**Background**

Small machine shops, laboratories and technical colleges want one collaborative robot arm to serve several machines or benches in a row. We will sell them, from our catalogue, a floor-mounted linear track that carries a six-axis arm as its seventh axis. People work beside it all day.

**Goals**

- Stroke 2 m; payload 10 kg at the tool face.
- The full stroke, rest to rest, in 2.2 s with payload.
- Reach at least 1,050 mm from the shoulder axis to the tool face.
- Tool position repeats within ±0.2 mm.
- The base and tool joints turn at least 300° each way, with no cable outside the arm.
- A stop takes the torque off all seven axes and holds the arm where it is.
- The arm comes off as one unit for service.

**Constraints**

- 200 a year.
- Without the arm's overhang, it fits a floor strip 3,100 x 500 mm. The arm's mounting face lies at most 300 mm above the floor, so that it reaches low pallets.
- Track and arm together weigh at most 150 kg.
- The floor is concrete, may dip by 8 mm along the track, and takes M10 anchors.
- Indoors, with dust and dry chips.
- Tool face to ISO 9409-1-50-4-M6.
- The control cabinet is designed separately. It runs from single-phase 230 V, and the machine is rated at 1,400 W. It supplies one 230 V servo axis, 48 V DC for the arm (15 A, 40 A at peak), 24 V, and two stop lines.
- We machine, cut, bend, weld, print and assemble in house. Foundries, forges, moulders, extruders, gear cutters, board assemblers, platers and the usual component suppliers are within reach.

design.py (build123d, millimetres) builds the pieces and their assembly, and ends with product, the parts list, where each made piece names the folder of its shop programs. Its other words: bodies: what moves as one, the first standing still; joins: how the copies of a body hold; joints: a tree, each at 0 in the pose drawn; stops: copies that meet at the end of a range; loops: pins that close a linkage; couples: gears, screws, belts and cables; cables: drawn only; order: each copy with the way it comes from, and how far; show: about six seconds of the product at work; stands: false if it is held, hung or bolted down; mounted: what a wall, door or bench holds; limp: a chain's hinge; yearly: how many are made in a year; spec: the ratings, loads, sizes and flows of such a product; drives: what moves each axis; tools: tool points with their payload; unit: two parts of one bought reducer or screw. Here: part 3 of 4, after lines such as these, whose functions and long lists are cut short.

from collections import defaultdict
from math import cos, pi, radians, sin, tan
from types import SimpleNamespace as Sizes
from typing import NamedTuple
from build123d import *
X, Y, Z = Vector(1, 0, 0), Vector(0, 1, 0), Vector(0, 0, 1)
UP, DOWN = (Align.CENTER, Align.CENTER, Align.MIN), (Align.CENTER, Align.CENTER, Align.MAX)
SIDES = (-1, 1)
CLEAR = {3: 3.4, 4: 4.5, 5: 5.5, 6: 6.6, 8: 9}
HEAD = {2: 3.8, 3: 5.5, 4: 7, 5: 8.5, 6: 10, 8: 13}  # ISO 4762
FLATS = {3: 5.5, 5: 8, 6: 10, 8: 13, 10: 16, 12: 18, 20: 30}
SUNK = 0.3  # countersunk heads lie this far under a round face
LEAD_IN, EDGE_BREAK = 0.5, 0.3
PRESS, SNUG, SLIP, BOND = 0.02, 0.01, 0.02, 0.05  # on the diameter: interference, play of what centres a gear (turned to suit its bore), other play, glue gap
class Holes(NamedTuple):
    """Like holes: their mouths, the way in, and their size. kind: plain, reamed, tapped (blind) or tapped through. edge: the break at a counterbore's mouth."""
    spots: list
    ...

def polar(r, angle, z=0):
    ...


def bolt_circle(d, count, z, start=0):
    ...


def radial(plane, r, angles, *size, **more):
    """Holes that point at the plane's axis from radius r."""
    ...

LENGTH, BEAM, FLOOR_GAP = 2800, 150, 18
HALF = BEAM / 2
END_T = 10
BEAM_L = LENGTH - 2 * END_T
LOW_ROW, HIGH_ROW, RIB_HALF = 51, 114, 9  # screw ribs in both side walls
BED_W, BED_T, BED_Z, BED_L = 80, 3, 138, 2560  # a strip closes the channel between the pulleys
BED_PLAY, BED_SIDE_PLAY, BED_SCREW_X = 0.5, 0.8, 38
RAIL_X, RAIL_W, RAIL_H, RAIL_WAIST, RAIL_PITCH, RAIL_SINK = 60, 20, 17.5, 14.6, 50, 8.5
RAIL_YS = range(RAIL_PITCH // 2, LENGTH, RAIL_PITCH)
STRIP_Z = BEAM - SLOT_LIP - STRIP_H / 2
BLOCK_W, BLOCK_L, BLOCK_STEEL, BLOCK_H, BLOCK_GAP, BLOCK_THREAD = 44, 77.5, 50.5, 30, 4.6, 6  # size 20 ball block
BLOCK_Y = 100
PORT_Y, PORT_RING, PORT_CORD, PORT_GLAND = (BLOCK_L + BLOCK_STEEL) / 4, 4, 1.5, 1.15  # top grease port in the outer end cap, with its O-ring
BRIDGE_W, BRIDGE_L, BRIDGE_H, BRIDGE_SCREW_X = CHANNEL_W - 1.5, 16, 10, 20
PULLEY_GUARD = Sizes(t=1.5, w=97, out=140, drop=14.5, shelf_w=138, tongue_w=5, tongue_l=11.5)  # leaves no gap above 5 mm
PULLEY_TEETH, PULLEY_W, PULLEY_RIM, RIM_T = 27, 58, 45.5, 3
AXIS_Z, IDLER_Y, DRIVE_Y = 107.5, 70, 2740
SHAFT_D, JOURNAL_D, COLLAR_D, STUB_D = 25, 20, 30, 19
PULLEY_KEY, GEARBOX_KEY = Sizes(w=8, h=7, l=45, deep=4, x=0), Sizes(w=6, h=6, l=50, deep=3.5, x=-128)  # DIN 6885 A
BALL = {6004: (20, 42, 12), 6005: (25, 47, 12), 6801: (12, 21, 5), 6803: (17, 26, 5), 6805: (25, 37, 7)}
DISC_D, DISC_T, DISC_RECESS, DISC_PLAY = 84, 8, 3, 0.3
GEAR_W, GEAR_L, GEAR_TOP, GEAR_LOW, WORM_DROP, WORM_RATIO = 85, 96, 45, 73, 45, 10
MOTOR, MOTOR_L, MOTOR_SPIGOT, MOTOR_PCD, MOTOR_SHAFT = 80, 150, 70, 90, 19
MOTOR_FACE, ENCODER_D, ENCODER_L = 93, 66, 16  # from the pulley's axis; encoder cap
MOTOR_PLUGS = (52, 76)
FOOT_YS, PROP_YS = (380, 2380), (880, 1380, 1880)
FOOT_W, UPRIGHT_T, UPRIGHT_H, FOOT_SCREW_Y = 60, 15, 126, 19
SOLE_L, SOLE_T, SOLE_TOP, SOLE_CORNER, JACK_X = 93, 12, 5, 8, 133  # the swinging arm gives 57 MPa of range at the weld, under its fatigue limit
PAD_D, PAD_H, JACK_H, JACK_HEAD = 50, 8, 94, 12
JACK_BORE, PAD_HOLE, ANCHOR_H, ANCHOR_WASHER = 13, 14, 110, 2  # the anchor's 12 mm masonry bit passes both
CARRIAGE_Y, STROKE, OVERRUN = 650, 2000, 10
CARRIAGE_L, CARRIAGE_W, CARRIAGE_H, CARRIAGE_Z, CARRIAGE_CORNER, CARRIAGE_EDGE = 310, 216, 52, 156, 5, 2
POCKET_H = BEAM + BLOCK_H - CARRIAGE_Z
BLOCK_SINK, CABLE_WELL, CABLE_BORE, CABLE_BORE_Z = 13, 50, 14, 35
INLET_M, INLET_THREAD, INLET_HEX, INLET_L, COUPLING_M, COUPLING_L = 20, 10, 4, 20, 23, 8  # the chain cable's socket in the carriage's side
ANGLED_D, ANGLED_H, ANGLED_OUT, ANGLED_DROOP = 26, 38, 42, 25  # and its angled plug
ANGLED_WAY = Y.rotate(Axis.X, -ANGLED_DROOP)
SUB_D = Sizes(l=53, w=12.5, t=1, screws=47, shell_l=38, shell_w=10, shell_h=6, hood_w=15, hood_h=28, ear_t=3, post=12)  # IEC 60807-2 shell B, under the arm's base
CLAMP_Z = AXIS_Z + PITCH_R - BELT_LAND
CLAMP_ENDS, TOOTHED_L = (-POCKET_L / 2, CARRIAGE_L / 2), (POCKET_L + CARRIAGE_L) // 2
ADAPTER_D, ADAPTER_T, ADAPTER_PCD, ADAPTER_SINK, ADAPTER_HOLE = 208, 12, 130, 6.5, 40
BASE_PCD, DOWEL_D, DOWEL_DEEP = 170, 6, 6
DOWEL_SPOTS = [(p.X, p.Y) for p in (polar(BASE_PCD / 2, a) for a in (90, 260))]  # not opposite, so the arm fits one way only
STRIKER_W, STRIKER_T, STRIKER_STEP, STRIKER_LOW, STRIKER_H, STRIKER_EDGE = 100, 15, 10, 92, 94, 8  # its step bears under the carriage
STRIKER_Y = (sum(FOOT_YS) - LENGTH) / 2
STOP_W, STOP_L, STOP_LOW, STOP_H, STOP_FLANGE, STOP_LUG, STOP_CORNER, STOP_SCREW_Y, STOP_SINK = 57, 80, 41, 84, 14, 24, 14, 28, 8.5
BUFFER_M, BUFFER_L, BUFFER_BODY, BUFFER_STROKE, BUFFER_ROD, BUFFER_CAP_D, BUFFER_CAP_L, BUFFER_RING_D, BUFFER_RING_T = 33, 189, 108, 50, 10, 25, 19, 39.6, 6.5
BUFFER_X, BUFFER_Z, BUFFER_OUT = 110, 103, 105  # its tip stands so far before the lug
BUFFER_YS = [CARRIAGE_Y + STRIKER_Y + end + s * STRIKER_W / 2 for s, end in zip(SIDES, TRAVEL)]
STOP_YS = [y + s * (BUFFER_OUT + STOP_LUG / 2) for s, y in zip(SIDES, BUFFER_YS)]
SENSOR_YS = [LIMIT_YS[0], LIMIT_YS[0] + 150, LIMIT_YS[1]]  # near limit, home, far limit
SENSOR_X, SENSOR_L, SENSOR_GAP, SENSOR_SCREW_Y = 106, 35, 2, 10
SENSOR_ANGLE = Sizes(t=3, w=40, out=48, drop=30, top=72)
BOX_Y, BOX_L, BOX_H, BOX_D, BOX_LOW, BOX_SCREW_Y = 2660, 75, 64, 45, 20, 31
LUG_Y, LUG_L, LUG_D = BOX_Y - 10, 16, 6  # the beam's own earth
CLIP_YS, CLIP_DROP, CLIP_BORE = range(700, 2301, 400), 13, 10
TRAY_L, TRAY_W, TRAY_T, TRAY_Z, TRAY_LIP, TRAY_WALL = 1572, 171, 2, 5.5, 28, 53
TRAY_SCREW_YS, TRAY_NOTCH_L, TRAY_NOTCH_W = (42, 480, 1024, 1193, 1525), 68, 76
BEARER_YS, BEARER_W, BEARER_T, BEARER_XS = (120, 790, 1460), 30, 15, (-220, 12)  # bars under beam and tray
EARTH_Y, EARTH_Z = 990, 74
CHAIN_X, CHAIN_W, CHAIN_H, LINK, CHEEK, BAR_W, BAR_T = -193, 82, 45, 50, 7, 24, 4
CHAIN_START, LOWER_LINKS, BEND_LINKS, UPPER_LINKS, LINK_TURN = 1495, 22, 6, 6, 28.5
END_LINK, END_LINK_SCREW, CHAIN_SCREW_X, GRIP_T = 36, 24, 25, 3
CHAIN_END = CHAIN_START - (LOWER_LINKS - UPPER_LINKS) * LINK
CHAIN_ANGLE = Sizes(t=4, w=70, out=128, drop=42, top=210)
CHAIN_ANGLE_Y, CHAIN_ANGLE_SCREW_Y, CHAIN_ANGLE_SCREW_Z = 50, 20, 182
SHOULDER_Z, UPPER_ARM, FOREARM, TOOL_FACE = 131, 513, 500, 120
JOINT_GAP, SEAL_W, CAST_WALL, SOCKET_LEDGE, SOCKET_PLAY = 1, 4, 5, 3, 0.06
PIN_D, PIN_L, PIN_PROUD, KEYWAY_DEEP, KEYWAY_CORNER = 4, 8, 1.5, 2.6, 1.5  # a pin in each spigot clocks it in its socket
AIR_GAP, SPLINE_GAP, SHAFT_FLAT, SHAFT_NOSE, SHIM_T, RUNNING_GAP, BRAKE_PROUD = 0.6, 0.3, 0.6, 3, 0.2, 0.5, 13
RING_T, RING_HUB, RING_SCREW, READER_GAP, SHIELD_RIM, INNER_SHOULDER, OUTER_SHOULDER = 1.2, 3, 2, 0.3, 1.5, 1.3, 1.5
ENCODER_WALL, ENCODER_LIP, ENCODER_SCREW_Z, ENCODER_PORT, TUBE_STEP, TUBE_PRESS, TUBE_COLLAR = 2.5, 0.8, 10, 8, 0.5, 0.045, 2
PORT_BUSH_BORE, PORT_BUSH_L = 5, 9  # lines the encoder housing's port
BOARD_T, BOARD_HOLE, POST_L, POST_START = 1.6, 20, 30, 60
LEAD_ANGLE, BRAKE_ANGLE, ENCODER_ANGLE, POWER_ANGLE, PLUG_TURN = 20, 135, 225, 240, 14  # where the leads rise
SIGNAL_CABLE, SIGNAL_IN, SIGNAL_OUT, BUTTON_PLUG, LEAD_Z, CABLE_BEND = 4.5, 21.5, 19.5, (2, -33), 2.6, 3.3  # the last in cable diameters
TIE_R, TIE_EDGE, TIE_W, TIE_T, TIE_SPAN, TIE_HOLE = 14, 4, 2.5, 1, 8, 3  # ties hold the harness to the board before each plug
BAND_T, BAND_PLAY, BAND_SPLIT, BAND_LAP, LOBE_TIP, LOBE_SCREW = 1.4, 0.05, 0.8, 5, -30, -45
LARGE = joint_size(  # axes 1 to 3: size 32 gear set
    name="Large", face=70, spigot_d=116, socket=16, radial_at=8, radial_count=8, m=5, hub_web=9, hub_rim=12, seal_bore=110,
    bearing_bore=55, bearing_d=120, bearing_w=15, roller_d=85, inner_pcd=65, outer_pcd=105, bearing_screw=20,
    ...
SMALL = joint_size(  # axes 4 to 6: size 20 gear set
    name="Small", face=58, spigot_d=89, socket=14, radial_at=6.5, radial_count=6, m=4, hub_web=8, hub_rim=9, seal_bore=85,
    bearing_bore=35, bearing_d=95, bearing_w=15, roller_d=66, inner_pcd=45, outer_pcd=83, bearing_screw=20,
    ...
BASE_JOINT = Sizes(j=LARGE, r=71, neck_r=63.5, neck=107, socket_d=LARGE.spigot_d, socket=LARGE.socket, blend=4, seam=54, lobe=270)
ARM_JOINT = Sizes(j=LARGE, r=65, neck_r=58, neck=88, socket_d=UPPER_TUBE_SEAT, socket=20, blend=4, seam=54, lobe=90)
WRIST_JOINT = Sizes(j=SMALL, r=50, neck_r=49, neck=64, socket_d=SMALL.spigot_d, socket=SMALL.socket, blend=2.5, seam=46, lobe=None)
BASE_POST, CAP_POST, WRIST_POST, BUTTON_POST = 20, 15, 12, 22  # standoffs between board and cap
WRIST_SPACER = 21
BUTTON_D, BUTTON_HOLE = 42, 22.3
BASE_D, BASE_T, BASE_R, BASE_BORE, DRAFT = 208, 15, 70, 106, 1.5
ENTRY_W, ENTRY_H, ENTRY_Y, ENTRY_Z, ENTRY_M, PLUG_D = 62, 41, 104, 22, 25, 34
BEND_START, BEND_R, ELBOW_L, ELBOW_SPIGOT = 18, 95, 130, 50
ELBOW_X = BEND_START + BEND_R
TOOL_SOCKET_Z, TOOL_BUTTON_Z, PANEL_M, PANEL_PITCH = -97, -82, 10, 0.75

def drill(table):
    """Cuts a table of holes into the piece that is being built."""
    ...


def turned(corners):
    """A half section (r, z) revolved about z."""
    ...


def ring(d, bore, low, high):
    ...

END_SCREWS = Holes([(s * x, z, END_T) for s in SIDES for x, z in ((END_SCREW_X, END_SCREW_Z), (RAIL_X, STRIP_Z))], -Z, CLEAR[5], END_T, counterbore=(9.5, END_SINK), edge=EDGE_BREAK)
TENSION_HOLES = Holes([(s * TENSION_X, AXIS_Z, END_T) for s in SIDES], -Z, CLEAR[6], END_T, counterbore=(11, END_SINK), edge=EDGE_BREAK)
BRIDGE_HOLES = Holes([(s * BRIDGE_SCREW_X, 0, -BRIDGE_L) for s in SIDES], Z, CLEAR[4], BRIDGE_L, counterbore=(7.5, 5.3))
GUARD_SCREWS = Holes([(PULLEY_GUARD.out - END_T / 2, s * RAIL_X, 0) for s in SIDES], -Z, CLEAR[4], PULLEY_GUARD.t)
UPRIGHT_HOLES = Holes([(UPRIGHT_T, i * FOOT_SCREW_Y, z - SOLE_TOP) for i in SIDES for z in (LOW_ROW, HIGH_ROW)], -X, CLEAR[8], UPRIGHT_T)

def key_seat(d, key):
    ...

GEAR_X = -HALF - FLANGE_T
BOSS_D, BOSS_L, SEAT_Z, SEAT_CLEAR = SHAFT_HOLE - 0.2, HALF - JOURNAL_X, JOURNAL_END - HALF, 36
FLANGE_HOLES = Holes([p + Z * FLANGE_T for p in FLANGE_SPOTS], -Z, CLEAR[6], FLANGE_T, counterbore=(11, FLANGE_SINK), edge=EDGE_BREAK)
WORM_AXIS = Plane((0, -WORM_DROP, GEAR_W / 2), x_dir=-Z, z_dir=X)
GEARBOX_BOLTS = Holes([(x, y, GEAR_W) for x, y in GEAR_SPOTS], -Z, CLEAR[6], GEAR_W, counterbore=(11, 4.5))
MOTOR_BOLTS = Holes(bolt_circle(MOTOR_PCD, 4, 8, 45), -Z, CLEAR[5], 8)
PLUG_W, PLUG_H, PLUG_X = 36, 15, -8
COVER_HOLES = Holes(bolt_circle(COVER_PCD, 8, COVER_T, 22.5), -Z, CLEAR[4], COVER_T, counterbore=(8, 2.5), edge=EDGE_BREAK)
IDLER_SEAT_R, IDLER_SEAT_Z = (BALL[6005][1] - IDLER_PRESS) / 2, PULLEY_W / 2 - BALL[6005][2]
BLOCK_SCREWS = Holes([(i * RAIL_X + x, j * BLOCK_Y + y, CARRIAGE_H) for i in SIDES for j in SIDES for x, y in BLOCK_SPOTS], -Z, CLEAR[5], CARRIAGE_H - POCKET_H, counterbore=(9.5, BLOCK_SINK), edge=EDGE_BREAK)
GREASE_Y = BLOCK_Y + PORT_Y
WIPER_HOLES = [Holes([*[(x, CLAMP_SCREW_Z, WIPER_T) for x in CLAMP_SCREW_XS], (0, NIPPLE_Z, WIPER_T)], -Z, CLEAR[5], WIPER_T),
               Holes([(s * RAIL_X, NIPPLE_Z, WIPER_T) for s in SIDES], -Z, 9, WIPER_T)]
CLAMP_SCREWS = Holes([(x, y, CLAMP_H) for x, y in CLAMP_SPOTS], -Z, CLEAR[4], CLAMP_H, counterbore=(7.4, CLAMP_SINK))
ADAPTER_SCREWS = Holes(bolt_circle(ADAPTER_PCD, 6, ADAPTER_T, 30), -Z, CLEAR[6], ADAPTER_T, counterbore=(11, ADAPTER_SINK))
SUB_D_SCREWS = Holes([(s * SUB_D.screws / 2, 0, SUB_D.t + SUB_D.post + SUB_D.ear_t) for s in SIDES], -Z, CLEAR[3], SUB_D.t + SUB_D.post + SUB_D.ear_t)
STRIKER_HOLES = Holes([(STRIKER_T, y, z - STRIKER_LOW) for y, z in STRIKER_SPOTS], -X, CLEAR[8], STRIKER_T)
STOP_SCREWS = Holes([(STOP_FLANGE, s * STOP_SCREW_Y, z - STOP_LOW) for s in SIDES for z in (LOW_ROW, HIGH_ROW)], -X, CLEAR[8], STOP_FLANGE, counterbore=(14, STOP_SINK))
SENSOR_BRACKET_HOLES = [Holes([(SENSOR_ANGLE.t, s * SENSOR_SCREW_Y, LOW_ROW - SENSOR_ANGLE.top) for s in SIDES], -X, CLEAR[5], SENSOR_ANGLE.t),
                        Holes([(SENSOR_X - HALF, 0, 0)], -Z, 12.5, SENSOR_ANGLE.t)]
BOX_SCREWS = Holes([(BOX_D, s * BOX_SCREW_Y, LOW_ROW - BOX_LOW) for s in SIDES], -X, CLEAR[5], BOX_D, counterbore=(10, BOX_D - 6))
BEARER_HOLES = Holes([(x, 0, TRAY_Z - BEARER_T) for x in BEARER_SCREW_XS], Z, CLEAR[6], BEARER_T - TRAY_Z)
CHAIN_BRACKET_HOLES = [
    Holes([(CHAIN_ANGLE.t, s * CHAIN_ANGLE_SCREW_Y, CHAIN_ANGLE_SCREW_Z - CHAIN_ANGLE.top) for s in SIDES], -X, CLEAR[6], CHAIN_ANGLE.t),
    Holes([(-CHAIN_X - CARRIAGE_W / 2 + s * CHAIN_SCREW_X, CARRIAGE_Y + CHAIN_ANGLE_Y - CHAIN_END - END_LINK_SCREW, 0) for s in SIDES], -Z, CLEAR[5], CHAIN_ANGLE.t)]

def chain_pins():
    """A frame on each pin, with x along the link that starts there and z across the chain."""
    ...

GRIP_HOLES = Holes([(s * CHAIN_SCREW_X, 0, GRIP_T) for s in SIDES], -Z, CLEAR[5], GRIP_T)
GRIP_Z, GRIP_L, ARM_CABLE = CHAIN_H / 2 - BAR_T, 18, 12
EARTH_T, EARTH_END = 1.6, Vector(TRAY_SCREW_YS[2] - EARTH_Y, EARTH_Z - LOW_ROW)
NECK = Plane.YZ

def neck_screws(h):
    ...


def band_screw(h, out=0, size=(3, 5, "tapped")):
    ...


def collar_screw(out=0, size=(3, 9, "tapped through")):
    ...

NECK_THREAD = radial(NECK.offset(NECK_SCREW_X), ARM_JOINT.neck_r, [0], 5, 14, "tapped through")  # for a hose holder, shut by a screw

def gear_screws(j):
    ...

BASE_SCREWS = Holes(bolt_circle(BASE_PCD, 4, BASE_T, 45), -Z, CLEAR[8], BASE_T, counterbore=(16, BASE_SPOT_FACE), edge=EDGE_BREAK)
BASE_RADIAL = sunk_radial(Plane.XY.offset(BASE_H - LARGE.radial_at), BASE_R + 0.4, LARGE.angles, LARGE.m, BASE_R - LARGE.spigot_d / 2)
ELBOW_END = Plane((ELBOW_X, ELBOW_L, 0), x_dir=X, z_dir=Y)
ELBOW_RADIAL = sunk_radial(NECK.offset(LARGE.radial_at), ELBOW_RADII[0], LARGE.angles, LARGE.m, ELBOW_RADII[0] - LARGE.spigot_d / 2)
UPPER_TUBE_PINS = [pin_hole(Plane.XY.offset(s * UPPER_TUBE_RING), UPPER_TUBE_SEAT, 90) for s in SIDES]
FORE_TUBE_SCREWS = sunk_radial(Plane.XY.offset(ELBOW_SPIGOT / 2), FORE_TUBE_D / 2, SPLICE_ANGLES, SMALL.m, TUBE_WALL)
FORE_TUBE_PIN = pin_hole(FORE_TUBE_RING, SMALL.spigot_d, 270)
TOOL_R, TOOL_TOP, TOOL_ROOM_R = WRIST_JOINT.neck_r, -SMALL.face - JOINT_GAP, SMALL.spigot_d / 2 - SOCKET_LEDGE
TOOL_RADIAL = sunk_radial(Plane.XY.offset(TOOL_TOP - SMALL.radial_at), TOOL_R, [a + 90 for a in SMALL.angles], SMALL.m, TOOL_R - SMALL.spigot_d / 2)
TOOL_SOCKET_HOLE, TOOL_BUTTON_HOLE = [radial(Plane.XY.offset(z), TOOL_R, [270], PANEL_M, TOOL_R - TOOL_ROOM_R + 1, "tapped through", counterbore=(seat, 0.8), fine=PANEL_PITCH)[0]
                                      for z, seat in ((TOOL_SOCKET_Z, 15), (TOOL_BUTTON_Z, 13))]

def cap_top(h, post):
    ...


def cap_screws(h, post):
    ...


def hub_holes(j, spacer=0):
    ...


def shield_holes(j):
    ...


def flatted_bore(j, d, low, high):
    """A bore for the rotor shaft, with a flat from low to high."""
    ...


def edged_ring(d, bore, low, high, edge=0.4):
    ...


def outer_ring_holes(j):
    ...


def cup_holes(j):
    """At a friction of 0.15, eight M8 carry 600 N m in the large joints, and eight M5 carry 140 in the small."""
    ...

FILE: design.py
def make_stator(j):
    with BuildPart() as stack:
        add(edged_ring(j.stator_d, j.stator_bore, j.z_stack, j.z_stack + j.stack, 0.3))
        add(make_windings(j), mode=Mode.SUBTRACT)
    return stack.part


def make_windings(j):
    outer, inner = j.stator_d - 2 * j.stator_rim, j.stator_bore + 1
    with BuildPart() as copper:
        for z in (j.z_stack - j.overhang, j.z_stack + j.stack):
            add(ring(outer, inner, z, z + j.overhang))
        with BuildSketch(Plane.XY.offset(j.z_stack)):
            with PolarLocations((outer + inner) / 4, 18):
                Rectangle((outer - inner) / 2 - 1.5, inner / 10)
        extrude(amount=j.stack)
    return copper.part


def make_rotor(j):
    return edged_ring(j.stator_bore - 2 * AIR_GAP, j.rotor_bore, j.z_stack, j.z_stack + j.stack)


def brake_screws(j):
    """They clamp encoder housing and brake to the end shield, metal on metal."""
    top = j.z_steady + ENCODER_WALL
    return Holes(bolt_circle(j.brake_pcd, 3, top, POST_START), -Z, CLEAR[3], top - j.z_reader, counterbore=(6, top - j.z_reader - ENCODER_SCREW_Z))


def brake_disc_section(j, play):
    stub_r, hub_r, disc_r, z = j.shaft_d / 2 + INNER_SHOULDER, j.shaft_d / 2 + RING_HUB + play, j.brake_pcd / 2 - 3 + play, j.z_brake
    return [(0, j.z_shield + j.ball_w), (stub_r, j.z_shield + j.ball_w), (stub_r, z + 1 - 5 * play), (hub_r, z + 1 - 5 * play), (hub_r, z + 2.5 - play),
            (disc_r, z + 2.5 - play), (disc_r, z + 5 + play), (hub_r, z + 5 + play), (hub_r, j.z_motor_ring), (0, j.z_motor_ring)]


def make_brake(j):
    with BuildPart() as magnet:
        add(edged_ring(j.brake_d, j.shaft_d, j.z_brake, j.z_reader, 0.3))
        add(turned(brake_disc_section(j, 0.2)), mode=Mode.SUBTRACT)
        drill([Holes(bolt_circle(j.brake_pcd, 3, j.z_reader, POST_START), -Z, CLEAR[3], j.brake_h)])
    return magnet.part


def make_brake_disc(j):
    """Its hub slips on over the flat, between the rear bearing and the motor encoder's ring."""
    with BuildPart() as disc:
        add(turned(brake_disc_section(j, 0)))
        add(flatted_bore(j, j.shaft_d + SLIP, j.z_brake + 1 + RUNNING_GAP, j.z_motor_ring), mode=Mode.SUBTRACT)
    return disc.part


def ring_thread(d, z_hub):
    return radial(Plane.XY.offset(z_hub + RING_HUB / 2), d / 2 + RING_HUB, [180], RING_SCREW, RING_HUB + 0.2)[0]


def ring_threads(j):
    """For the set screws of the motor's ring and the output's."""
    return ring_thread(j.shaft_d, j.z_motor_ring), ring_thread(j.journal_d, j.z_output_ring + RING_T)


def encoder_ring(j, d, z_hub, z_disc):
    """A hub with a disc that is read at its rim."""
    with BuildPart() as piece:
        add(ring(d + 2 * RING_HUB, d + SLIP, z_hub, z_hub + RING_HUB))
        add(ring(j.ring_d, d + SLIP, z_disc, z_disc + RING_T))
        drill([ring_thread(d, z_hub)])
    return piece.part


def make_motor_encoder_ring(j):
    return encoder_ring(j, j.shaft_d, j.z_motor_ring, j.z_motor_ring + RING_HUB)


def make_output_encoder_ring(j):
    return encoder_ring(j, j.journal_d, j.z_output_ring + RING_T, j.z_output_ring)


def make_encoder_reader(j):
    return ring(j.reader_d, j.ring_d + 2 * READER_GAP, j.z_reader + 1, j.z_steady)


def encoder_housing_section(j):
    """Centred on the brake; it holds the reader and the cable tube's bearing."""
    pilot, room, seat, boss = (j.brake_d + SLIP) / 2, (j.reader_d + BOND) / 2, (j.steady_d - PRESS / 2) / 2, j.steady_d / 2 + ENCODER_WALL
    low, deck, top, lip = j.z_reader - ENCODER_WALL, j.z_steady + ENCODER_WALL, j.z_tube + ENCODER_LIP, j.steady_d / 2 - OUTER_SHOULDER
    return [(pilot, low, LEAD_IN), (j.encoder_r, low, LEAD_IN), (j.encoder_r, deck, LEAD_IN), (boss, deck), (boss, top, LEAD_IN), (lip, top, 0.3), (lip, j.z_tube),
            (seat, j.z_tube), (seat, j.z_steady, 0.3), (room, j.z_steady), (room, j.z_reader, LEAD_IN), (pilot, j.z_reader)]


def encoder_port(j):
    """The reader's lead and plug pass here."""
    return radial(Plane.XY.offset((j.z_reader + j.z_steady) / 2), j.encoder_r, [ENCODER_ANGLE], ENCODER_PORT, j.encoder_r - j.reader_d / 2 + 1)[0]


def encoder_housing(j):
    with BuildPart() as piece:
        add(turned(encoder_housing_section(j)))
        drill([brake_screws(j), encoder_port(j)])
    return piece.part


def make_large_encoder_housing():
    return encoder_housing(LARGE)


def make_small_encoder_housing():
    return encoder_housing(SMALL)


def tie_places(j):
    """On the board, with x along the leads: two at the cable tube, two at the flat."""
    return [*[Rot(0, 0, a) * Pos(TIE_R, 0) for a in (180, POWER_ANGLE)], *[Pos(j.board.flat - TIE_EDGE, y) for y in (0, j.board.power_out[1])]]


def tie_holes(j):
    return Holes([(place * Pos(0, s * TIE_SPAN / 2)).position for place in tie_places(j) for s in SIDES], Z, TIE_HOLE, BOARD_T)


def under_plug(j, angle):
    """Where the brake's or the encoder's lead leaves its plug under the board, and the angle at which it points."""
    turn = 1 if angle > 180 else -1
    return polar(j.encoder_r + 8, angle - turn * PLUG_TURN, j.z_board - 2), angle + turn * (90 - PLUG_TURN)


def drive_board(j):
    with BuildPart() as board:
        add(ring(j.board.d, BOARD_HOLE, 0, BOARD_T))
        split(bisect_by=NECK.offset(j.board.flat), keep=Keep.BOTTOM)
        drill([Holes(bolt_circle(j.post_pcd, 3, BOARD_T, POST_START), -Z, 3.2, BOARD_T), tie_holes(j)])
    return board.part


def make_drive_board():
    return drive_board(LARGE)


def make_wrist_drive_board():
    return drive_board(SMALL)


def make_cable_tie():
    high = BOARD_T + LEAD_Z + SIGNAL_CABLE / 2
    with BuildPart() as tie:
        with BuildSketch(Plane.YZ):
            with Locations((0, high / 2)):
                RectangleRounded(TIE_SPAN + TIE_T, high + 2 * TIE_T, TIE_T + 0.3)
                RectangleRounded(TIE_SPAN - TIE_T, high, 0.3, mode=Mode.SUBTRACT)
        extrude(amount=TIE_W / 2, both=True)
        with Locations((0, 0, high)):
            Box(TIE_W + 2, TIE_W + 2, TIE_W + 1, align=UP)
    return tie.part


# ---- Standard parts. Cap screws are class 12.9, the others 8.8 or better; all that turn or travel have a thread-locking patch. ----
def make_screw(standard, m, length):
    """The origin is under the head; on the top face of countersunk and set screws."""
    r, tip = m / 2, min(0.12 * m, 0.6)
    head = {"ISO4762": [(r, 0), (HEAD[m] / 2, 0), (HEAD[m] / 2, m, 0.1 * m), (0, m)],
            "ISO7380": [(r, 0), (0.95 * m, 0), (0.95 * m, 0.08 * m), (0.8 * m, 0.3 * m), (0.45 * m, 0.55 * m), (0, 0.55 * m)],
            "ISO10642": [(r, -0.62 * m), (1.12 * m, 0), (0, 0)]}.get(standard, [(r, 0), (0, 0)])
    with BuildPart() as screw:
        add(turned([(0, -length), (r, -length, tip), *head]))
        with BuildSketch(Plane.XY.offset(head[-1][1])):
            RegularPolygon(FLATS[m] / 2 if standard == "ISO4017" else {"ISO4762": 0.4, "ISO4026": 0.25}.get(standard, 0.32) * m, 6, major_radius=False)
        if standard == "ISO4017":
            extrude(amount=2 * m / 3)
        else:
            extrude(amount=-0.4 * m, mode=Mode.SUBTRACT)
    return screw.part


def make_nut(m, height):
    with BuildPart() as nut:
        with BuildSketch():
            RegularPolygon(FLATS[m] / 2, 6, major_radius=False)
            Circle(m / 2, mode=Mode.SUBTRACT)
        extrude(amount=height)
    return nut.part


def make_locking_nut():
    with BuildPart() as nut:
        add(make_nut(5, 4.7))
        add(turned([(2.5, 4.7), (3.75, 4.7), (3.75, 6.2, LEAD_IN), (2.5, 6.2)]))
    return nut.part


def make_pin():
    return turned([(0, 0), (PIN_D / 2, 0, 0.4), (PIN_D / 2, PIN_L, 0.4), (0, PIN_L)])


def make_standoff(length):
    with BuildPart() as post:
        with BuildSketch():
            RegularPolygon(FLATS[3] / 2, 6, major_radius=False)
        extrude(amount=length)
        Cylinder(1.5, 6, align=DOWN)
        drill([Holes([(0, 0, length)], -Z, 3, 8)])
    return post.part


def ball_row(number, play):
    bore, d, width = BALL[number]
    with BuildPart() as row:
        with Locations((0, 0, width / 2)):
            Torus((bore + d) / 4, 0.14 * (d - bore) + play)
    return row.part


def make_inner_ring(number):
    bore, d, width = BALL[number]
    with BuildPart() as race:
        add(ring(bore + 0.32 * (d - bore), bore, 0, width))
        add(ball_row(number, 0.1), mode=Mode.SUBTRACT)
    return race.part


def make_outer_ring(number):  # in one piece with its balls, cage and seals
    bore, d, width = BALL[number]
    with BuildPart() as race:
        add(ring(d, bore + 0.32 * (d - bore) + 0.5, 0, width))
        add(ball_row(number, 0))
    return race.part


# ---- Where each copy goes, on which body, and in which order ----
PLACES, BODIES, SCREWS, JOINS, CABLES = defaultdict(list), defaultdict(list), {}, [], []
SCREW_NAMES = {"ISO4762": "Cap screw", "ISO7380": "Button screw", "ISO10642": "Countersunk screw", "ISO4017": "Hex bolt", "ISO4026": "Set screw"}
TRACK = Pos(0, 0, FLOOR_GAP)


def frame(origin, z=Z, x=None):
    return Plane(origin, x_dir=x, z_dir=z).location


def point(place, *p):
    return [round(v, 3) for v in (place * Pos(*p)).position]


def way(place, direction):
    return [round(v, 6) for v in (place * Pos(direction)).position - place.position]


class Bench:
    """A run of assembly steps. Places and directions are given in the bench's own frame."""

    def __init__(self, at, body, steps=None):
        self.at, self.body, self.steps = at, body, [] if steps is None else steps

    def within(self, place=Pos(), body=None):
        return Bench(self.at * place, body or self.body, self.steps)

    def aside(self, place=Pos(), body=None):
        return Bench(self.at * place, body or self.body)

    def copy(self, piece, place=Pos(), body=None):
        PLACES[piece].append(self.at * place)
        BODIES[body or self.body].append(name := f"{piece}-{len(PLACES[piece])}")
        return name

    def step(self, names, side, travel, **more):
        self.steps.append({"put": names, "from": way(self.at, side), "travel": travel, **more})
        return names

    def put(self, piece, place=Pos(), side=Z, travel=40, body=None, join=None, **more):
        name, = self.step([self.copy(piece, place, body)], side, travel, **more)
        if join:
            JOINS.append([name, *join])
        return name

    def lay(self, piece, place, how, body=None):
        self.steps.append({"put": [name := self.copy(piece, place, body)], "in_place": how})
        return name

    def fit(self, group, bench, side, travel):
        self.steps.append({"group": group, "steps": bench.steps})
        self.step(["@" + group], side, travel)

    def screw(self, standard, m, length, *table, body=None):
        piece = f"{SCREW_NAMES[standard]} M{m}x{length}"
        SCREWS[piece] = (standard, m, length)
        for h in table:
            under = h.counterbore[1] if h.counterbore else SUNK * bool(h.countersink)
            self.step([self.copy(piece, frame(Vector(p) + h.along * under, -h.along), body) for p in h.spots], -h.along, length + under + 5)

    def pin(self, holder, *table):
        for h in table:
            self.put("Clocking pin", frame(h.spots[0] + h.along * h.depth, -h.along), -h.along, PIN_L, join=(holder, "press"))

    def ball_bearing(self, number, z, side, travel, inner_body, outer_body):
        return self.step([self.copy(f"Bearing {number} {part} ring", Pos(0, 0, z), body) for part, body in (("inner", inner_body), ("outer", outer_body))], side, travel)


def build_frame(b):
    b.put("Beam")
    for s in SIDES:
        b.step([b.copy("Nut strip", frame((i * RAIL_X, (LENGTH + s * BEAM_L) / 2, STRIP_Z), Z, -s * X)) for i in SIDES], s * Y, LENGTH / 2)
    b.put("Belt bed", Pos(0, (IDLER_Y + DRIVE_Y) / 2, BED_Z), -Y, LENGTH)
    b.screw("ISO4026", 3, 8, Holes([(s * BED_SCREW_X, LENGTH / 2, BED_Z + BED_T + 8) for s in SIDES], -Z, 3, 8))
    for y in FOOT_YS:
        for s in SIDES:
            place = frame((s * HALF, y, SOLE_TOP), Z, s * X)
            foot, jack = b.aside(place), Pos(JACK_X - HALF, 0, -SOLE_TOP - FLOOR_GAP)
            foot.put("Foot upright", join=(foot.put("Foot sole"), "weld"))
            screw = foot.aside(jack)
            screw.put("Levelling screw")
            screw.put("Lock nut M20", Pos(0, 0, SOLE_TOP + FLOOR_GAP) * Rot(0, 0, 30), -Z)
            foot.fit(f"levelling screw {len(PLACES['Foot sole'])}", screw, Z, 30)
            b.fit(f"foot {len(PLACES['Foot sole'])}", foot, s * X, 30)
            b.within(place).screw("ISO4017", 8, 30, UPRIGHT_HOLES)
    for k, y in enumerate(PROP_YS, 1):
        prop = b.aside(Pos(0, y, 0))
        prop.put("Levelling foot", Pos(0, 0, -FLOOR_GAP))
        prop.put("Lock nut M10", Pos(0, 0, -5))
        b.fit(f"levelling foot {k}", prop, -Z, 30)
    for s in SIDES:
        guide = b.within(Pos(s * RAIL_X, 0, BEAM))
        guide.step([guide.copy("Rail", Pos(0, LENGTH / 2)), *[guide.copy("Guide block", frame((0, CARRIAGE_Y + i * BLOCK_Y, 0), Z, i * X), "carriage") for i in SIDES]], Z, 40)
        covered = [y for y in RAIL_YS if abs(abs(y - CARRIAGE_Y) - BLOCK_Y) < BLOCK_L / 2 + 5]
        for ys in ([y for y in RAIL_YS if y not in covered], covered):
            guide.screw("ISO4762", 5, 20, Holes([(0, y, RAIL_H - RAIL_SINK) for y in ys], -Z, 5, 20))
        b.steps[-1]["aside"] = {f"Guide block-{len(PLACES['Guide block']) - k}": [0, 4 * BLOCK_Y, 0] for k in (0, 1)}


def build_drive(b):
    head = b.within(frame((0, DRIVE_Y, AXIS_Z), X, Y), "pulley")
    head.put("Drive pulley", side=Y, travel=100)
    keyed = head.aside()
    shaft = keyed.put("Drive shaft")
    keyed.put("Pulley key", key_seat(SHAFT_D, PULLEY_KEY).location, Y)
    head.fit("drive shaft", keyed, -Z, 170)
    head.put("Circlip", Pos(0, 0, PULLEY_W / 2), Z, 60)
    for s, carrier in zip(SIDES, ("Gearbox flange", "Bearing cover")):
        wall = b.within(frame((s * HALF, DRIVE_Y, AXIS_Z), s * X, s * Y))
        JOINS.append([wall.ball_bearing(6004, -BOSS_L, Z, 110, "pulley", "frame")[0], shaft, "press"])
        wall.put(carrier, travel=110)
        wall.screw("ISO4762", 6, 16, FLANGE_HOLES)

    place = frame((0, IDLER_Y, AXIS_Z), X, Y)
    wheel, tail = b.aside(place), b.within(place)
    idler = wheel.put("Idler", body="idler")
    for s in SIDES:
        JOINS.append([wheel.within(frame((0, 0, 0), s * Z)).ball_bearing(6005, IDLER_SEAT_Z, Z, 20, "frame", "idler")[1], idler, "press"])
    wheel.put("Idler axle", side=-Z, travel=120)
    for s in SIDES:
        wheel.put("Circlip", frame((0, 0, s * PULLEY_W / 2), s * Z), s * Z, 60)
    tail.fit("idler", wheel, -X, 110)
    b.put("Toothed plate", Pos(0, CARRIAGE_Y + sum(CLAMP_ENDS) / 2, CLAMP_Z), body="carriage")
    tail.lay("Belt", Pos(), "threaded")
    for s in SIDES:
        wall = tail.within(frame((0, 0, s * (HALF + DISC_PLAY)), s * Z))
        wall.put("Idler disc")
        wall.screw("ISO4017", 8, 20, Holes([(0, 0, DISC_T)], -Z, 8, 20))

    place = frame((GEAR_X, DRIVE_Y, AXIS_Z), -X, -Y)
    head.put("Gearbox key", key_seat(STUB_D, GEARBOX_KEY).location, Y)
    unit, gear = b.aside(place), b.within(place)
    unit.step([unit.copy("Gearbox housing"), unit.copy("Worm wheel", body="pulley"), unit.copy("Worm", WORM_AXIS.location, "servo rotor")], Z, 40)
    motor = unit.within(WORM_AXIS.offset(MOTOR_FACE).location)
    motor.step([motor.copy("Servo motor"), motor.copy("Servo rotor", body="servo rotor")], Z, 45)
    JOINS.append(["Servo rotor-1", "Worm-1", "clamp"])  # keyed, in the gearbox's own clamp hub, whose slit and screw are left out
    motor.screw("ISO4762", 5, 16, MOTOR_BOLTS)
    gear.fit("geared motor", unit, Z, 100)
    gear.screw("ISO4762", 6, 90, GEARBOX_BOLTS)
    gear.put("Shaft washer", Pos(0, 0, GEAR_W), body="pulley")
    gear.screw("ISO7380", 6, 16, Holes([(0, 0, GEAR_W + 2)], -Z, 6, 16), body="pulley")
    gear.put("Gearbox cover", Pos(0, 0, GEAR_W))
    gear.within(Pos(0, 0, GEAR_W)).screw("ISO7380", 4, 10, COVER_HOLES)

def build_carriage(b):
    slide = b.within(Pos(0, CARRIAGE_Y, CARRIAGE_Z), "carriage")
    for s, y in zip(SIDES, CLAMP_ENDS):
        clamp = slide.within(frame((0, y, CLAMP_Z - CARRIAGE_Z), Z, -s * X))
        clamp.put("Clamp block")
        clamp.screw("ISO4762", 4, 25, CLAMP_SCREWS)
    slide.step([slide.copy("Grease seal", Pos(i * RAIL_X, j * GREASE_Y, POCKET_H - PORT_GLAND / 2)) for i in SIDES for j in SIDES], Z, 10)
    slide.put("Carriage")
    slide.screw("ISO4762", 5, 20, BLOCK_SCREWS)
    for s, plate in zip(SIDES, ("Idler end plate", "Drive end plate")):
        end = slide.within(frame((0, s * CARRIAGE_L / 2, 0), s * Y, -s * X))
        for x, z, _ in WIPER_HOLES[1].spots:
            end.put("Grease nipple", Pos(x, z))
        end.put("Wiper plate")
        end.screw("ISO7380", 5, 20 if s < 0 else 12, WIPER_HOLES[0]._replace(spots=WIPER_HOLES[0].spots[:-1]))
        end.screw("ISO7380", 5, 12, WIPER_HOLES[0]._replace(spots=WIPER_HOLES[0].spots[-1:]))
        place = frame((0, (LENGTH + s * BEAM_L) / 2, 0), s * Y, -s * X)
        cover = b.aside(place)
        cover.put(plate)
        bridge = cover.within(Pos(0, BEAM - BRIDGE_H / 2))
        bridge.put("Bridge", side=-Z)
        bridge.screw("ISO4762", 4, 16, BRIDGE_HOLES)
        b.fit(plate.lower(), cover, s * Y, 30)
        b.within(place).screw("ISO4762", 5, 12, END_SCREWS)
        guard = b.within(frame((0, LENGTH / 2 + s * (LENGTH / 2 - PULLEY_GUARD.out), BEAM + RAIL_H + PULLEY_GUARD.t), Z, s * Y))
        guard.put("Pulley guard")
        guard.screw("ISO7380", 4, 10, GUARD_SCREWS)
    b.within(frame((0, END_T, 0), -Y, X)).screw("ISO4762", 6, 70, TENSION_HOLES)  # set to 1500 N a strand, more than the drive's peak force
    top = slide.within(Pos(0, 0, CARRIAGE_H))
    adapter = top.put("Arm adapter")
    top.screw("ISO4762", 6, 16, ADAPTER_SCREWS)
    for x, y in DOWEL_SPOTS:
        top.put("Dowel", Pos(x, y, -DOWEL_DEEP), join=(adapter, "press"))
    slide.put("Carriage socket", frame((-CARRIAGE_W / 2, 0, CABLE_BORE_Z), -X, Z), -X, 15)
    outlet = top.within(Pos(0, 0, ADAPTER_T))
    outlet.put("Base socket")
    outlet.step([outlet.copy(f"Standoff {SUB_D.post}", Pos(s * SUB_D.screws / 2, 0, SUB_D.t)) for s in SIDES], Z, 15)
    striker = slide.within(Pos(CARRIAGE_W / 2, STRIKER_Y, STRIKER_LOW - CARRIAGE_Z))
    striker.put("Striker", side=X)
    striker.screw("ISO4017", 8, 30, STRIKER_HOLES)


def build_services(b):
    for s, y, buffer_y in zip(SIDES, STOP_YS, BUFFER_YS):
        stop = b.within(Pos(HALF, y, STOP_LOW))
        stop.put("Stop block", side=X)
        stop.screw("ISO4762", 8, 20, STOP_SCREWS)
        tip = b.within(frame((BUFFER_X, buffer_y, BUFFER_Z), -s * Y))
        tip.put("Buffer", travel=BUFFER_L - BUFFER_OUT + 2)
        tip.put("Buffer lock ring", Pos(0, 0, -BUFFER_OUT), travel=BUFFER_OUT + 2)
    for y in SENSOR_YS:
        angle = b.within(Pos(HALF, y, SENSOR_ANGLE.top))
        angle.put("Sensor bracket", side=X)
        angle.screw("ISO7380", 5, 12, SENSOR_BRACKET_HOLES[0])
        angle.put("Sensor nut", Pos(SENSOR_X - HALF, 0, 0), X, 30)
        b.put("Sensor", Pos(SENSOR_X, y, STRIKER_LOW - SENSOR_GAP), -Z, 25)
        angle.put("Sensor nut", frame((SENSOR_X - HALF, 0, -SENSOR_ANGLE.t), -Z), -Z, 25)
    box = b.within(Pos(HALF, BOX_Y, BOX_LOW))
    box.put("Connector box", side=X)
    box.screw("ISO4762", 5, 16, BOX_SCREWS)
    b.put("Earth lug", frame((HALF, LUG_Y, HIGH_ROW), X, -Z), X, 20)
    b.screw("ISO4762", 6, 12, Holes([(HALF + EARTH_T, LUG_Y, HIGH_ROW)], -X, 6, 12))
    b.step([b.copy("Cable clip", Pos(HALF, y, LOW_ROW)) for y in CLIP_YS], X, 20)
    b.screw("ISO7380", 5, 12, Holes([(HALF + 2, y, LOW_ROW) for y in CLIP_YS], -X, 5, 12))

    for y in BEARER_YS:
        b.put("Tray bearer", Pos(0, y), -Z, 10)
        b.within(Pos(0, y)).screw("ISO7380", 6, 20, BEARER_HOLES)
    b.put("Tray", Pos(-HALF, 0, TRAY_Z), -X, 120)
    b.put("Earth strap", frame((-HALF - TRAY_T, TRAY_SCREW_YS[2], LOW_ROW), -X, -Y), -X, 20)
    b.step([b.copy("Washer M6", frame((-HALF - TRAY_T, y, LOW_ROW), -X)) for y in TRAY_SCREW_YS if y != TRAY_SCREW_YS[2]], -X, 20)
    b.screw("ISO4017", 6, 16, Holes([(-HALF - TRAY_T - EARTH_T, y, z) for y, z in [*[(y, LOW_ROW) for y in TRAY_SCREW_YS], (EARTH_Y, EARTH_Z)]], X, 6, 16))
    angle = b.within(frame((-CARRIAGE_W / 2, CARRIAGE_Y + CHAIN_ANGLE_Y, CHAIN_ANGLE.top), Z, -X), "carriage")
    angle.put("Chain bracket", side=X)
    angle.screw("ISO4762", 6, 16, CHAIN_BRACKET_HOLES[0])
    *pins, last = chain_pins()
    for piece, place, body in [("Fixed end link", pins[0] * Pos(-LINK, 0), "frame"), *[("Chain link", pin, f"link {k}") for k, pin in enumerate(pins, 1)], ("Moving end link", last, "carriage")]:
        b.lay(piece, place, "opened", body)  # a snap fit: its cheeks spring over the pins of the link before
    for piece, body, y, z, sheet in (("Arm connector", "frame", CHAIN_START, TRAY_Z + TRAY_T, TRAY_T), ("Strain relief", "carriage", CHAIN_END, CHAIN_ANGLE.top, CHAIN_ANGLE.t)):
        end = b.within(Pos(CHAIN_X, y + END_LINK_SCREW, z + BAR_T), body)
        end.put(piece)
        end.screw("ISO4762", 5, 20 if sheet > TRAY_T else 16, GRIP_HOLES)
        end.step([end.copy("Locking nut", frame((s * CHAIN_SCREW_X, 0, -BAR_T - sheet), -Z)) for s in SIDES], -Z, 10)
    b.put("Chain plug", frame((-CARRIAGE_W / 2, CARRIAGE_Y, CARRIAGE_Z + CABLE_BORE_Z), -X, ANGLED_WAY), -X, 15, "carriage")


def anchor_track(b):
    """On site, before the arm goes on: the floor is drilled through the hollow levelling screws."""
    for place in [Pos(s * JACK_X, y, -FLOOR_GAP) for y in FOOT_YS for s in SIDES]:
        b.put("Floor pad", place, -Z, 20)
        b.put("Floor anchor", place, Z, 130)
        b.put("Washer M10", place * Pos(0, 0, JACK_H))
        b.put("Nut M10", place * Pos(0, 0, JACK_H + ANCHOR_WASHER) * Rot(0, 0, 30))


def build_joint(b, axis):
    """One joint on the bench: the output side from the front, then gear, motor, brake, encoders and board from behind."""
    j, size, rotor = axis.h.j, axis.h.j.name, f"{axis.name} rotor"
    out, deep = b.within(Rot(0, 0, axis.clock), axis.output), j.z_tube + j.face + 10
    case = b.put(axis.housing)
    race = b.step([b.copy(f"{size} output bearing outer ring"), out.copy(f"{size} output bearing inner ring")], -Z, 30)[1]
    b.screw("ISO4762", j.m, j.bearing_screw, outer_ring_holes(j))
    b.put(f"{size} seal", side=-Z, join=(case, "press"))
    spindle = out.aside()
    flange = spindle.put(axis.hub)
    tube = spindle.put(f"{size} cable tube", side=-Z, travel=deep + 10, join=(flange, "press"))
    spindle.pin(flange, hub_holes(j, WRIST_SPACER * (axis.hub == "Long hub"))[-1])
    b.fit(f"{axis.name} hub", spindle, -Z, deep)
    out.screw("ISO4762", j.m, j.bearing_screw, hub_holes(j)[0])
    out.put(f"{size} friction shim", travel=deep)
    axis.cup = out.put(f"{axis.gear.name} flexspline", travel=deep)
    out.screw("ISO4762", j.cup_m, j.cup_screw, cup_holes(j))
    out.put(f"{size} face seal", travel=deep, join=(tube, "press"))
    b.put(f"{axis.gear.name} circular spline", travel=deep)

    motor, armature = b.aside(), b.aside(body=rotor)
    sleeve = motor.put(f"{size} motor housing")
    outward = polar(1, LEAD_ANGLE)
    motor.put(j.bush, frame(polar(j.stator_d / 2 + 0.1, LEAD_ANGLE, j.z_lead), outward), outward, 5, join=(sleeve, "glue"))
    front, front_outer = motor.ball_bearing(j.ball, j.z_ball, Z, 50, rotor, b.body)
    axis.stator = motor.step([motor.copy(f"{size} stator"), motor.copy(f"{size} windings")], Z, 45)[0]
    shaft = armature.put(f"{size} rotor shaft")
    axis.rotor = armature.put(f"{size} rotor", travel=70, join=(shaft, "glue"))
    rear = armature.ball_bearing(j.ball, j.z_shield, Z, 45, rotor, b.body)[0]  # pressed on while the shaft's nose stands on the anvil
    motor.fit(rotor, armature, Z, 70)
    axis.cam = motor.put(f"{axis.gear.name} wave generator", side=-Z, body=rotor, join=(shaft, "press"))
    motor.put(j.circlip, frame((0, 0, j.z_cam), -Z, Y), -Z, 10, rotor)
    b.fit(f"{axis.name} motor", motor, Z, deep)
    b.screw("ISO4762", j.gear_m, j.spline_screw, Holes([(p.X, p.Y, j.z_flange) for p in gear_screws(j)], -Z, j.gear_m, j.spline_screw))
    b.put(f"{size} wave washer", Pos(0, 0, j.z_shield + j.ball_w), travel=45)
    b.put(f"{size} end shield", travel=50)
    b.screw("ISO4762", j.gear_m, j.tie_bolt, shield_holes(j)[0])
    b.step([b.copy(f"{size} brake"), b.copy(f"{size} brake disc", body=rotor)], Z, 40)
    for bench, role, h, sunk in zip((b.within(body=rotor), out), ("motor", "output"), ring_threads(j), (SHAFT_FLAT, SNUG / 2)):
        bench.put(f"{size} {role} encoder ring")
        bench.screw("ISO4026", RING_SCREW, RING_HUB, h._replace(spots=[h.spots[0] + h.along * sunk]))
    head = b.aside()
    shell = head.put(f"{size} encoder housing")
    steady = head.ball_bearing(j.steady, j.z_steady, -Z, 20, axis.output, b.body)[1]
    head.put(f"{size} encoder reader", side=-Z, travel=15, join=(shell, "glue"))
    port = encoder_port(j)
    head.put("Encoder bush", frame(port.spots[0], port.along), -port.along, PORT_BUSH_L + 1, join=(shell, "press"))
    b.fit(f"{axis.name} encoder", head, Z, 25)
    b.screw("ISO4762", 3, j.brake_screw, brake_screws(j))
    JOINS.extend([[axis.stator, sleeve, "glue"], [front_outer, sleeve, "glue"], [front, shaft, "press"], [rear, shaft, "press"], [steady, shell, "press"]])
    b.step([b.copy(f"Standoff {POST_L}", Pos(p)) for p in bolt_circle(j.post_pcd, 3, j.z_back, POST_START)], Z, 35)
    axis.board = b.put(j.board.name, Pos(0, 0, j.z_board))
    b.step([b.copy(f"Standoff {axis.post}", Pos(p)) for p in bolt_circle(j.post_pcd, 3, j.z_board + BOARD_T, POST_START)], Z, 15)


BASE = TRACK * Pos(0, CARRIAGE_Y, CARRIAGE_Z + CARRIAGE_H + ADAPTER_T)
SHOULDER = Vector(BASE_JOINT.neck + JOINT_GAP + LARGE.face, 0, SHOULDER_Z)
ELBOW = SHOULDER + Z * UPPER_ARM
BEND = ELBOW + X * (LARGE.face + JOINT_GAP)
WRIST_STEP = SMALL.face + JOINT_GAP + WRIST_JOINT.neck
WRIST_1 = BEND + Vector(ELBOW_X, FOREARM)
WRIST_2 = WRIST_1 - X * (WRIST_STEP + WRIST_SPACER)
WRIST_3 = WRIST_2 + Y * WRIST_STEP
# N m at the joint, with 0.7 for the gear's efficiency. At full reach with 10 kg the shoulder bears 258.
LARGE_GEAR = Sizes(name="Large", ratio=100, rated=137, peak=330)  # the gear's own ratings; its motor gives 168
SHOULDER_GEAR = Sizes(name="Shoulder", ratio=160, rated=265, peak=450)  # its motor gives 2.4 x 160 x 0.7 = 269, the gear bears 281 on average and 484 at peak
SMALL_GEAR = Sizes(name="Small", ratio=100, rated=29, peak=82)  # its motor gives 0.42 x 100 x 0.7


def arm_axis(name, on, moves, at, h, gear, housing, hub, cap, post, speed, driven_case=False, clock=0, limits=(-360, 360)):
    """driven_case: the housing rides on the moving link, and the hub stays with the link before."""
    case, output = (moves, on) if driven_case else (on, moves)
    return Sizes(name=name, on=on, moves=moves, at=BASE * at, h=h, gear=gear, housing=housing, hub=hub, cap=cap, post=post, speed=speed, case=case, output=output, clock=clock, limits=list(limits))


AXES = [
    arm_axis("base", "carriage", "turret", Pos(0, 0, SHOULDER_Z), BASE_JOINT, LARGE_GEAR, "Base housing", "Large hub", "Base cap", BASE_POST, 120, True),
    arm_axis("shoulder", "turret", "upper arm", frame(SHOULDER, X, Z), ARM_JOINT, SHOULDER_GEAR, "Arm housing", "Large hub", "Arm cap", CAP_POST, 120, True),
    arm_axis("elbow", "upper arm", "forearm", frame(ELBOW, -X, -Z), ARM_JOINT, LARGE_GEAR, "Arm housing", "Large hub", "Arm cap", CAP_POST, 180, limits=(-250, 70)),  # 160 each way from straight
    arm_axis("wrist 1", "forearm", "inner wrist", frame(WRIST_1, X, -Y), WRIST_JOINT, SMALL_GEAR, "Wrist housing", "Long hub", "Wrist cap", WRIST_POST, 180),
    arm_axis("wrist 2", "inner wrist", "outer wrist", frame(WRIST_2, -Y, X), WRIST_JOINT, SMALL_GEAR, "Wrist housing", "Small hub", "Button cap", BUTTON_POST, 180, clock=90),
    arm_axis("wrist 3", "outer wrist", "tool", frame(WRIST_3, Z, -Y), WRIST_JOINT, SMALL_GEAR, "Wrist housing", "Small hub", "Wrist cap", WRIST_POST, 180)]


def build_arm(steps):
    def mount(axis, side):
        joint, built = Bench(axis.at, axis.case, steps), Bench(axis.at, axis.case)
        build_joint(built, axis)
        joint.fit(f"{axis.name} joint", built, side, 30)
        return joint

    def close_neck(joint, h):
        joint.screw("ISO10642", h.j.m, 16 if h.j is LARGE else 12, *neck_screws(h))

    def pinned(bench, piece, *pins):
        built = bench.aside()
        built.pin(name := built.put(piece), *pins)
        bench.fit(piece.lower(), built, Z, 60)
        return name

    base = Bench(BASE, "carriage", steps)
    base.put("Base plug")  # on a loop of harness, so that the finished arm lifts off and unplugs as a unit
    base.screw("ISO4762", 3, 10, SUB_D_SCREWS)
    base.put("Arm base")
    base.screw("ISO4762", 8, 25, BASE_SCREWS)
    base.put("Entry plug", frame((0, -ENTRY_Y, ENTRY_Z), -Y), -Y, 20)
    joints = [mount(AXES[0], Z)]
    base.screw("ISO10642", LARGE.m, 20, *BASE_RADIAL)
    joints.append(mount(AXES[1], Z))
    close_neck(joints[0], BASE_JOINT)
    pinned(base.within(Pos((SHOULDER + ELBOW) / 2), "upper arm"), "Upper arm tube", *UPPER_TUBE_PINS)
    close_neck(joints[1], ARM_JOINT)
    joints.append(mount(AXES[2], -X))
    close_neck(joints[2], ARM_JOINT)
    bend = base.within(Pos(BEND), "forearm")
    casting = bend.put("Elbow", side=X)
    bend.screw("ISO10642", LARGE.m, 16, *ELBOW_RADIAL)
    tube = bend.within(ELBOW_END.location)
    JOINS.append([pinned(tube, "Forearm tube", FORE_TUBE_PIN), casting, "glue"])
    tube.screw("ISO10642", SMALL.m, 12, *FORE_TUBE_SCREWS)
    for axis in AXES[3:]:
        joints.append(mount(axis, -X))
        close_neck(joints[-1], WRIST_JOINT)
    tool = joints[-1].within(body="tool")
    flange = tool.put("Tool flange", side=-Z)
    tool.screw("ISO10642", SMALL.m, 12, *TOOL_RADIAL)
    for piece, h in (("Tool socket", TOOL_SOCKET_HOLE), ("Tool button", TOOL_BUTTON_HOLE)):
        tool.put(piece, frame(h.spots[0] + h.along * h.counterbore[1], -h.along), -h.along, 15)
    JOINS.append([tool.lay("Wrist band", Pos(0, 0, TOOL_TOP), "threaded"), flange, "press"])

    for k, (axis, joint) in enumerate(zip(AXES, joints)):
        h, lid = axis.h, joint.aside()
        JOINS.extend([joint.lay("Cable tie", Pos(0, 0, h.j.z_board) * place, "tied"), axis.board, "tie"] for place in tie_places(h.j))
        shell = lid.put(axis.cap)
        if axis.post == BUTTON_POST:
            lid.put("Free-drive button", Pos(0, 0, cap_top(h, axis.post)), join=(shell, "snap"))
        joint.fit(f"{axis.name} cap", lid, Z, 70)
        joint.screw("ISO10642", 3, 12, cap_screws(h, axis.post))
        if h.lobe:
            joint.lay("Base band" if h is BASE_JOINT else "Arm band", Pos(), "opened")
            joint.screw("ISO7380", 3, 5, *band_screw(h, BAND_T))
        else:
            JOINS.append([joint.lay("Wrist band", NECK.offset(h.neck).location, "threaded"), f"Wrist housing-{k - 2}", "press"])
        if h is ARM_JOINT:
            joint.lay("Tube collar", Pos(), "opened")
            joint.screw("ISO7380", 3, 5, *collar_screw(BAND_T))
            joint.screw("ISO7380", 5, 12, *NECK_THREAD)


# ---- Cables ----
def cable(d, finish, *through):
    """through: (body, frame, point, direction)"""
    CABLES.append({"d": d, "finish": finish, "through": [[body, point(at, *p), way(at, Vector(v).normalized())] for body, at, p, v in through]})


def backward(run):
    return [(body, at, p, -Vector(v)) for body, at, p, v in reversed(run)]


STRANDS = {-1: "black plastic", 0: "grey plastic", 1: "red plastic"}  # the arm's harness: 0 V, signal cable, 48 V


def strand_d(j, k):
    return j.board.core if k else SIGNAL_CABLE


def in_plug(start, length, along):  # a lead runs straight through plug and socket; the plug's shell is left out
    return [(Vector(start) + along * s, along) for s in sorted({0, length})]


def wire_track():
    low, high, bore = TRAY_Z + TRAY_T + CHAIN_H / 2, CHAIN_ANGLE.top + CHAIN_H / 2, CARRIAGE_Z + CABLE_BORE_Z
    bend = [(f"link {k}", TRACK * pin, (LINK / 2, 0, 0), X) for k, pin in enumerate(chain_pins()[:-1], 1)]
    grip, gland = Vector(CHAIN_X, CHAIN_END + END_LINK, high), Vector(-CARRIAGE_W / 2 - ANGLED_H, CARRIAGE_Y, bore) + ANGLED_WAY * ANGLED_OUT
    drop = Vector(gland.X, grip.Y, gland.Z - 10) - grip
    cable(ARM_CABLE, "black rubber", ("frame", TRACK, (CHAIN_X, CHAIN_START + END_LINK_SCREW - GRIP_L / 2, low), -Y), *bend,
          *[("carriage", TRACK, p, v) for p, v in ((grip, Y), (grip + (drop + Y * drop.length) / 2, drop), (grip + drop, -Y), (gland, -ANGLED_WAY))])
    for k, finish in STRANDS.items():
        y, top = CARRIAGE_Y + 4 * k, CARRIAGE_Z + CARRIAGE_H + ADAPTER_T - SUB_D.shell_h
        cable(strand_d(LARGE, k), finish, *[("carriage", TRACK, p, v) for p, v in (((INLET_THREAD - CARRIAGE_W / 2, y, bore), X), ((-CABLE_WELL / 2, y, bore), X), ((6 * k, CARRIAGE_Y, top), Z))])
    motor_x, motor_z = GEAR_X - GEAR_W / 2 + PLUG_X + PLUG_W / 2, AXIS_Z - WORM_DROP - (MOTOR + PLUG_H) / 2 - 2
    for d, finish, back, s in ((9, "black rubber", MOTOR_PLUGS[0], 1), (7, "black rubber", MOTOR_PLUGS[1], -1)):
        y = DRIVE_Y - MOTOR_FACE - back
        cable(d, finish, *[("frame", TRACK, p, v) for p, v in (((motor_x, y, motor_z), (1, 0, -1.2)), ((-HALF, y, -FLOOR_GAP / 2), X),
                                                               ((HALF, BOX_Y + 15 * s, -FLOOR_GAP / 2), X), ((HALF + 30, BOX_Y + 15 * s, BOX_LOW), Z))])
    cable(4, "green plastic", *[("frame", TRACK, (HALF + LUG_D / 2, LUG_Y, z), Z) for z in (BOX_LOW + BOX_H, HIGH_ROW - LUG_L)])
    clip_x, clip_z = HALF + CLIP_BORE / 2 + 1.5, LOW_ROW - CLIP_DROP
    for k, y in enumerate(SENSOR_YS):
        z, past = clip_z - 2.2 + 4.4 * (k == 1), HALF + UPRIGHT_T + 6
        run = [((SENSOR_X, y, STRIKER_LOW - SENSOR_GAP - SENSOR_L), -Z), ((SENSOR_X, y + 18, z), Y)]
        if y < FOOT_YS[0]:
            run += [((past, FOOT_YS[0] + FOOT_W / 2, z), Y)]
        if y < CLIP_YS[0]:
            run += [((clip_x, CLIP_YS[0] - 40 + 30 * k, z), Y), ((clip_x, CLIP_YS[-1] + 5, z), Y), *[((past, FOOT_YS[1] + s * FOOT_W / 2, z), Y) for s in SIDES]]
        cable(4, "black rubber", *[("frame", TRACK, p, v) for p, v in [*run, ((HALF + 12 + 11 * k, BOX_Y - BOX_L / 2, BOX_LOW + 8), Y)]])


def wire_arm():
    def through(axis, k):
        """From the hub, up the cable tube, where it twists, and under a tie to its plug."""
        j, b, d, top = axis.h.j, axis.h.j.board, strand_d(axis.h.j, k), axis.h.j.z_board + BOARD_T
        x, y, plug = (b.core_r, k * d / 2, (b.power_in, k * b.core_pitch / 2, top + b.plug_z)) if k else (-d / 2, -b.signal_y, (SIGNAL_IN, 0, top + LEAD_Z))
        at, bend = axis.at * Rot(0, 0, POWER_ANGLE if k else 180), CABLE_BEND * d
        return [(axis.output, at, (x, y, j.z_dish - TUBE_COLLAR), Z),
                *[(axis.case, at, p, v) for p, v in (((x, y, top + LEAD_Z - bend), Z), ((x + bend, k * d / 2, top + LEAD_Z), X), *in_plug(plug, b.plug_l * abs(k), X))]]

    def sideways(axis, k):
        """From its plug, under a tie, over the board's flat and down beside the motor to the neck."""
        j, b, d, top = axis.h.j, axis.h.j.board, strand_d(axis.h.j, k), axis.h.j.z_board + BOARD_T
        (x, y), edge, bend = b.power_out if k else (SIGNAL_OUT, 0), b.flat - TIE_EDGE + 1 + abs(k), CABLE_BEND * d
        inside, tied = b.plug_l * abs(k), top + min(b.plug_z, LEAD_Z + (SIGNAL_CABLE - d) / 2)
        return [(axis.case, axis.at, p, v) for p, v in (
            *in_plug((x - inside, y + k * b.core_pitch / 2, top + (b.plug_z if k else LEAD_Z)), inside, X), ((edge, y + k * (TIE_SPAN - TIE_T - d) / 2, tied), X),
            ((edge + bend, y + k * d / 2, tied - bend), -Z), ((edge + bend, y / 3 + k * d / 2, axis.h.neck / 3), -Z))]

    def along_neck(axis, k):
        return [*sideways(axis, k), (axis.case, axis.at, (axis.h.neck, 4 * k, 0), X)]

    base, shoulder, elbow, wrist_1, wrist_2, wrist_3 = AXES
    for k, finish in STRANDS.items():
        z, r = SUB_D.hood_h - 6 + 4.5 * k, BASE_BORE / 2 - 9
        slack = [("carriage", BASE, p, v) for p, v in (((0, SUB_D.hood_w / 2, z), Y), ((-19, 34, z), -X), *[(polar(r, a, z + (a - 170) / 16), polar(1, a + 90)) for a in (170, 260, 350)],
                                                       ((20, 32, z + 12), -X), ((0, 16 - 4 * k, z + 16 - 2 * k), (-0.2, -1, 0.4)))]
        bend = [("forearm", BASE * Pos(BEND), p, v) for p, v in (((BEND_START + 20, 2, 4 * k), (1, 0.2, 0)), ((ELBOW_X, BEND_R, -4 * k), Y))]
        for j, run in ((LARGE, slack + through(base, k)), (LARGE, sideways(base, k) + through(shoulder, k)), (LARGE, along_neck(shoulder, k) + backward(along_neck(elbow, k))),
                       (SMALL, backward(through(elbow, k)) + bend + backward(along_neck(wrist_1, k))),
                       (SMALL, sideways(wrist_2, k) + through(wrist_1, k)), (SMALL, sideways(wrist_3, k) + through(wrist_2, k))):
            cable(strand_d(j, k), finish, *run)
    panel, top = 9.8 - TOOL_R, SMALL.z_board + BOARD_T
    cable(SIGNAL_CABLE, STRANDS[0], ("tool", wrist_3.at, (0, panel, TOOL_SOCKET_Z), Y), *through(wrist_3, 0))
    for s in SIDES:
        plug = Vector(*BUTTON_PLUG, top + 2) + Y * 0.6 * s
        cable(1.2, "white plastic", ("tool", wrist_3.at, (s, panel, TOOL_BUTTON_Z), Y), *through(wrist_3, s)[:-2],
              *[(wrist_3.case, wrist_3.at, p, v) for p, v in ((polar(TIE_R + 2, POWER_ANGLE + 3 * s, top + LEAD_Z), polar(1, POWER_ANGLE)), (plug, X))])
        start = Vector(-BUTTON_HOLE / 2, s, cap_top(WRIST_JOINT, BUTTON_POST) - 7)
        cable(1.2, "white plastic", *[(wrist_2.case, wrist_2.at, p, v) for p, v in ((start, -X), ((start + plug) / 2 - X * (20 + s), -Y), (plug + Vector(-10, 0, 6), (1, 0, -0.6)), (plug, X))])
    for axis in AXES:
        j, b, outward = axis.h.j, axis.h.j.board, polar(1, LEAD_ANGLE)
        for k, colour, rise in ((-1, "red", -0.3), (0, "yellow", 0.6), (1, "black", -0.3)):
            z, beside, bend = j.z_lead + rise * b.phase, polar(k * b.phase / 2, LEAD_ANGLE + 90), CABLE_BEND * b.phase
            plug = Vector(*b.motor, j.z_board + BOARD_T + b.plug_z) + Y * k * b.phase_pitch
            cable(b.phase, f"{colour} plastic", *[(axis.case, axis.at, p, v) for p, v in (
                (polar(j.stator_d / 2 - j.stator_rim, LEAD_ANGLE, z) + beside, outward), (polar(b.riser_r - bend, LEAD_ANGLE, z) + beside, outward),
                *[(polar(b.riser_r, LEAD_ANGLE, level) + beside * 2, Z) for level in (z + bend, j.z_back)], (plug + (X - Z) * bend, Z), *in_plug(plug, b.plug_l, -X))])
        for d, colour, angle, r, z in ((1.2, "blue", BRAKE_ANGLE, j.brake_d / 2, j.z_reader - 6), (1.5, "grey", ENCODER_ANGLE, j.reader_d / 2, encoder_port(j).spots[0].Z)):
            plug, heading = under_plug(j, angle)
            for s in SIDES:
                cable(d, f"{colour} plastic", *[(axis.case, axis.at, p, v) for p, v in (
                    *[(polar(reach, angle, z) + polar(s * d / 2, angle + 90), polar(1, angle)) for reach in (r, j.encoder_r)], (plug + polar(s * d / 2, heading - 90), -polar(1, heading)))])


# ---- The list of pieces ----
ALU, BRIGHT, ARM_GREY, RED, BLACK = "aluminium 6061-T6", "aluminium", "#b9babc paint", "#b01e24 paint", "#2a2a2c paint"
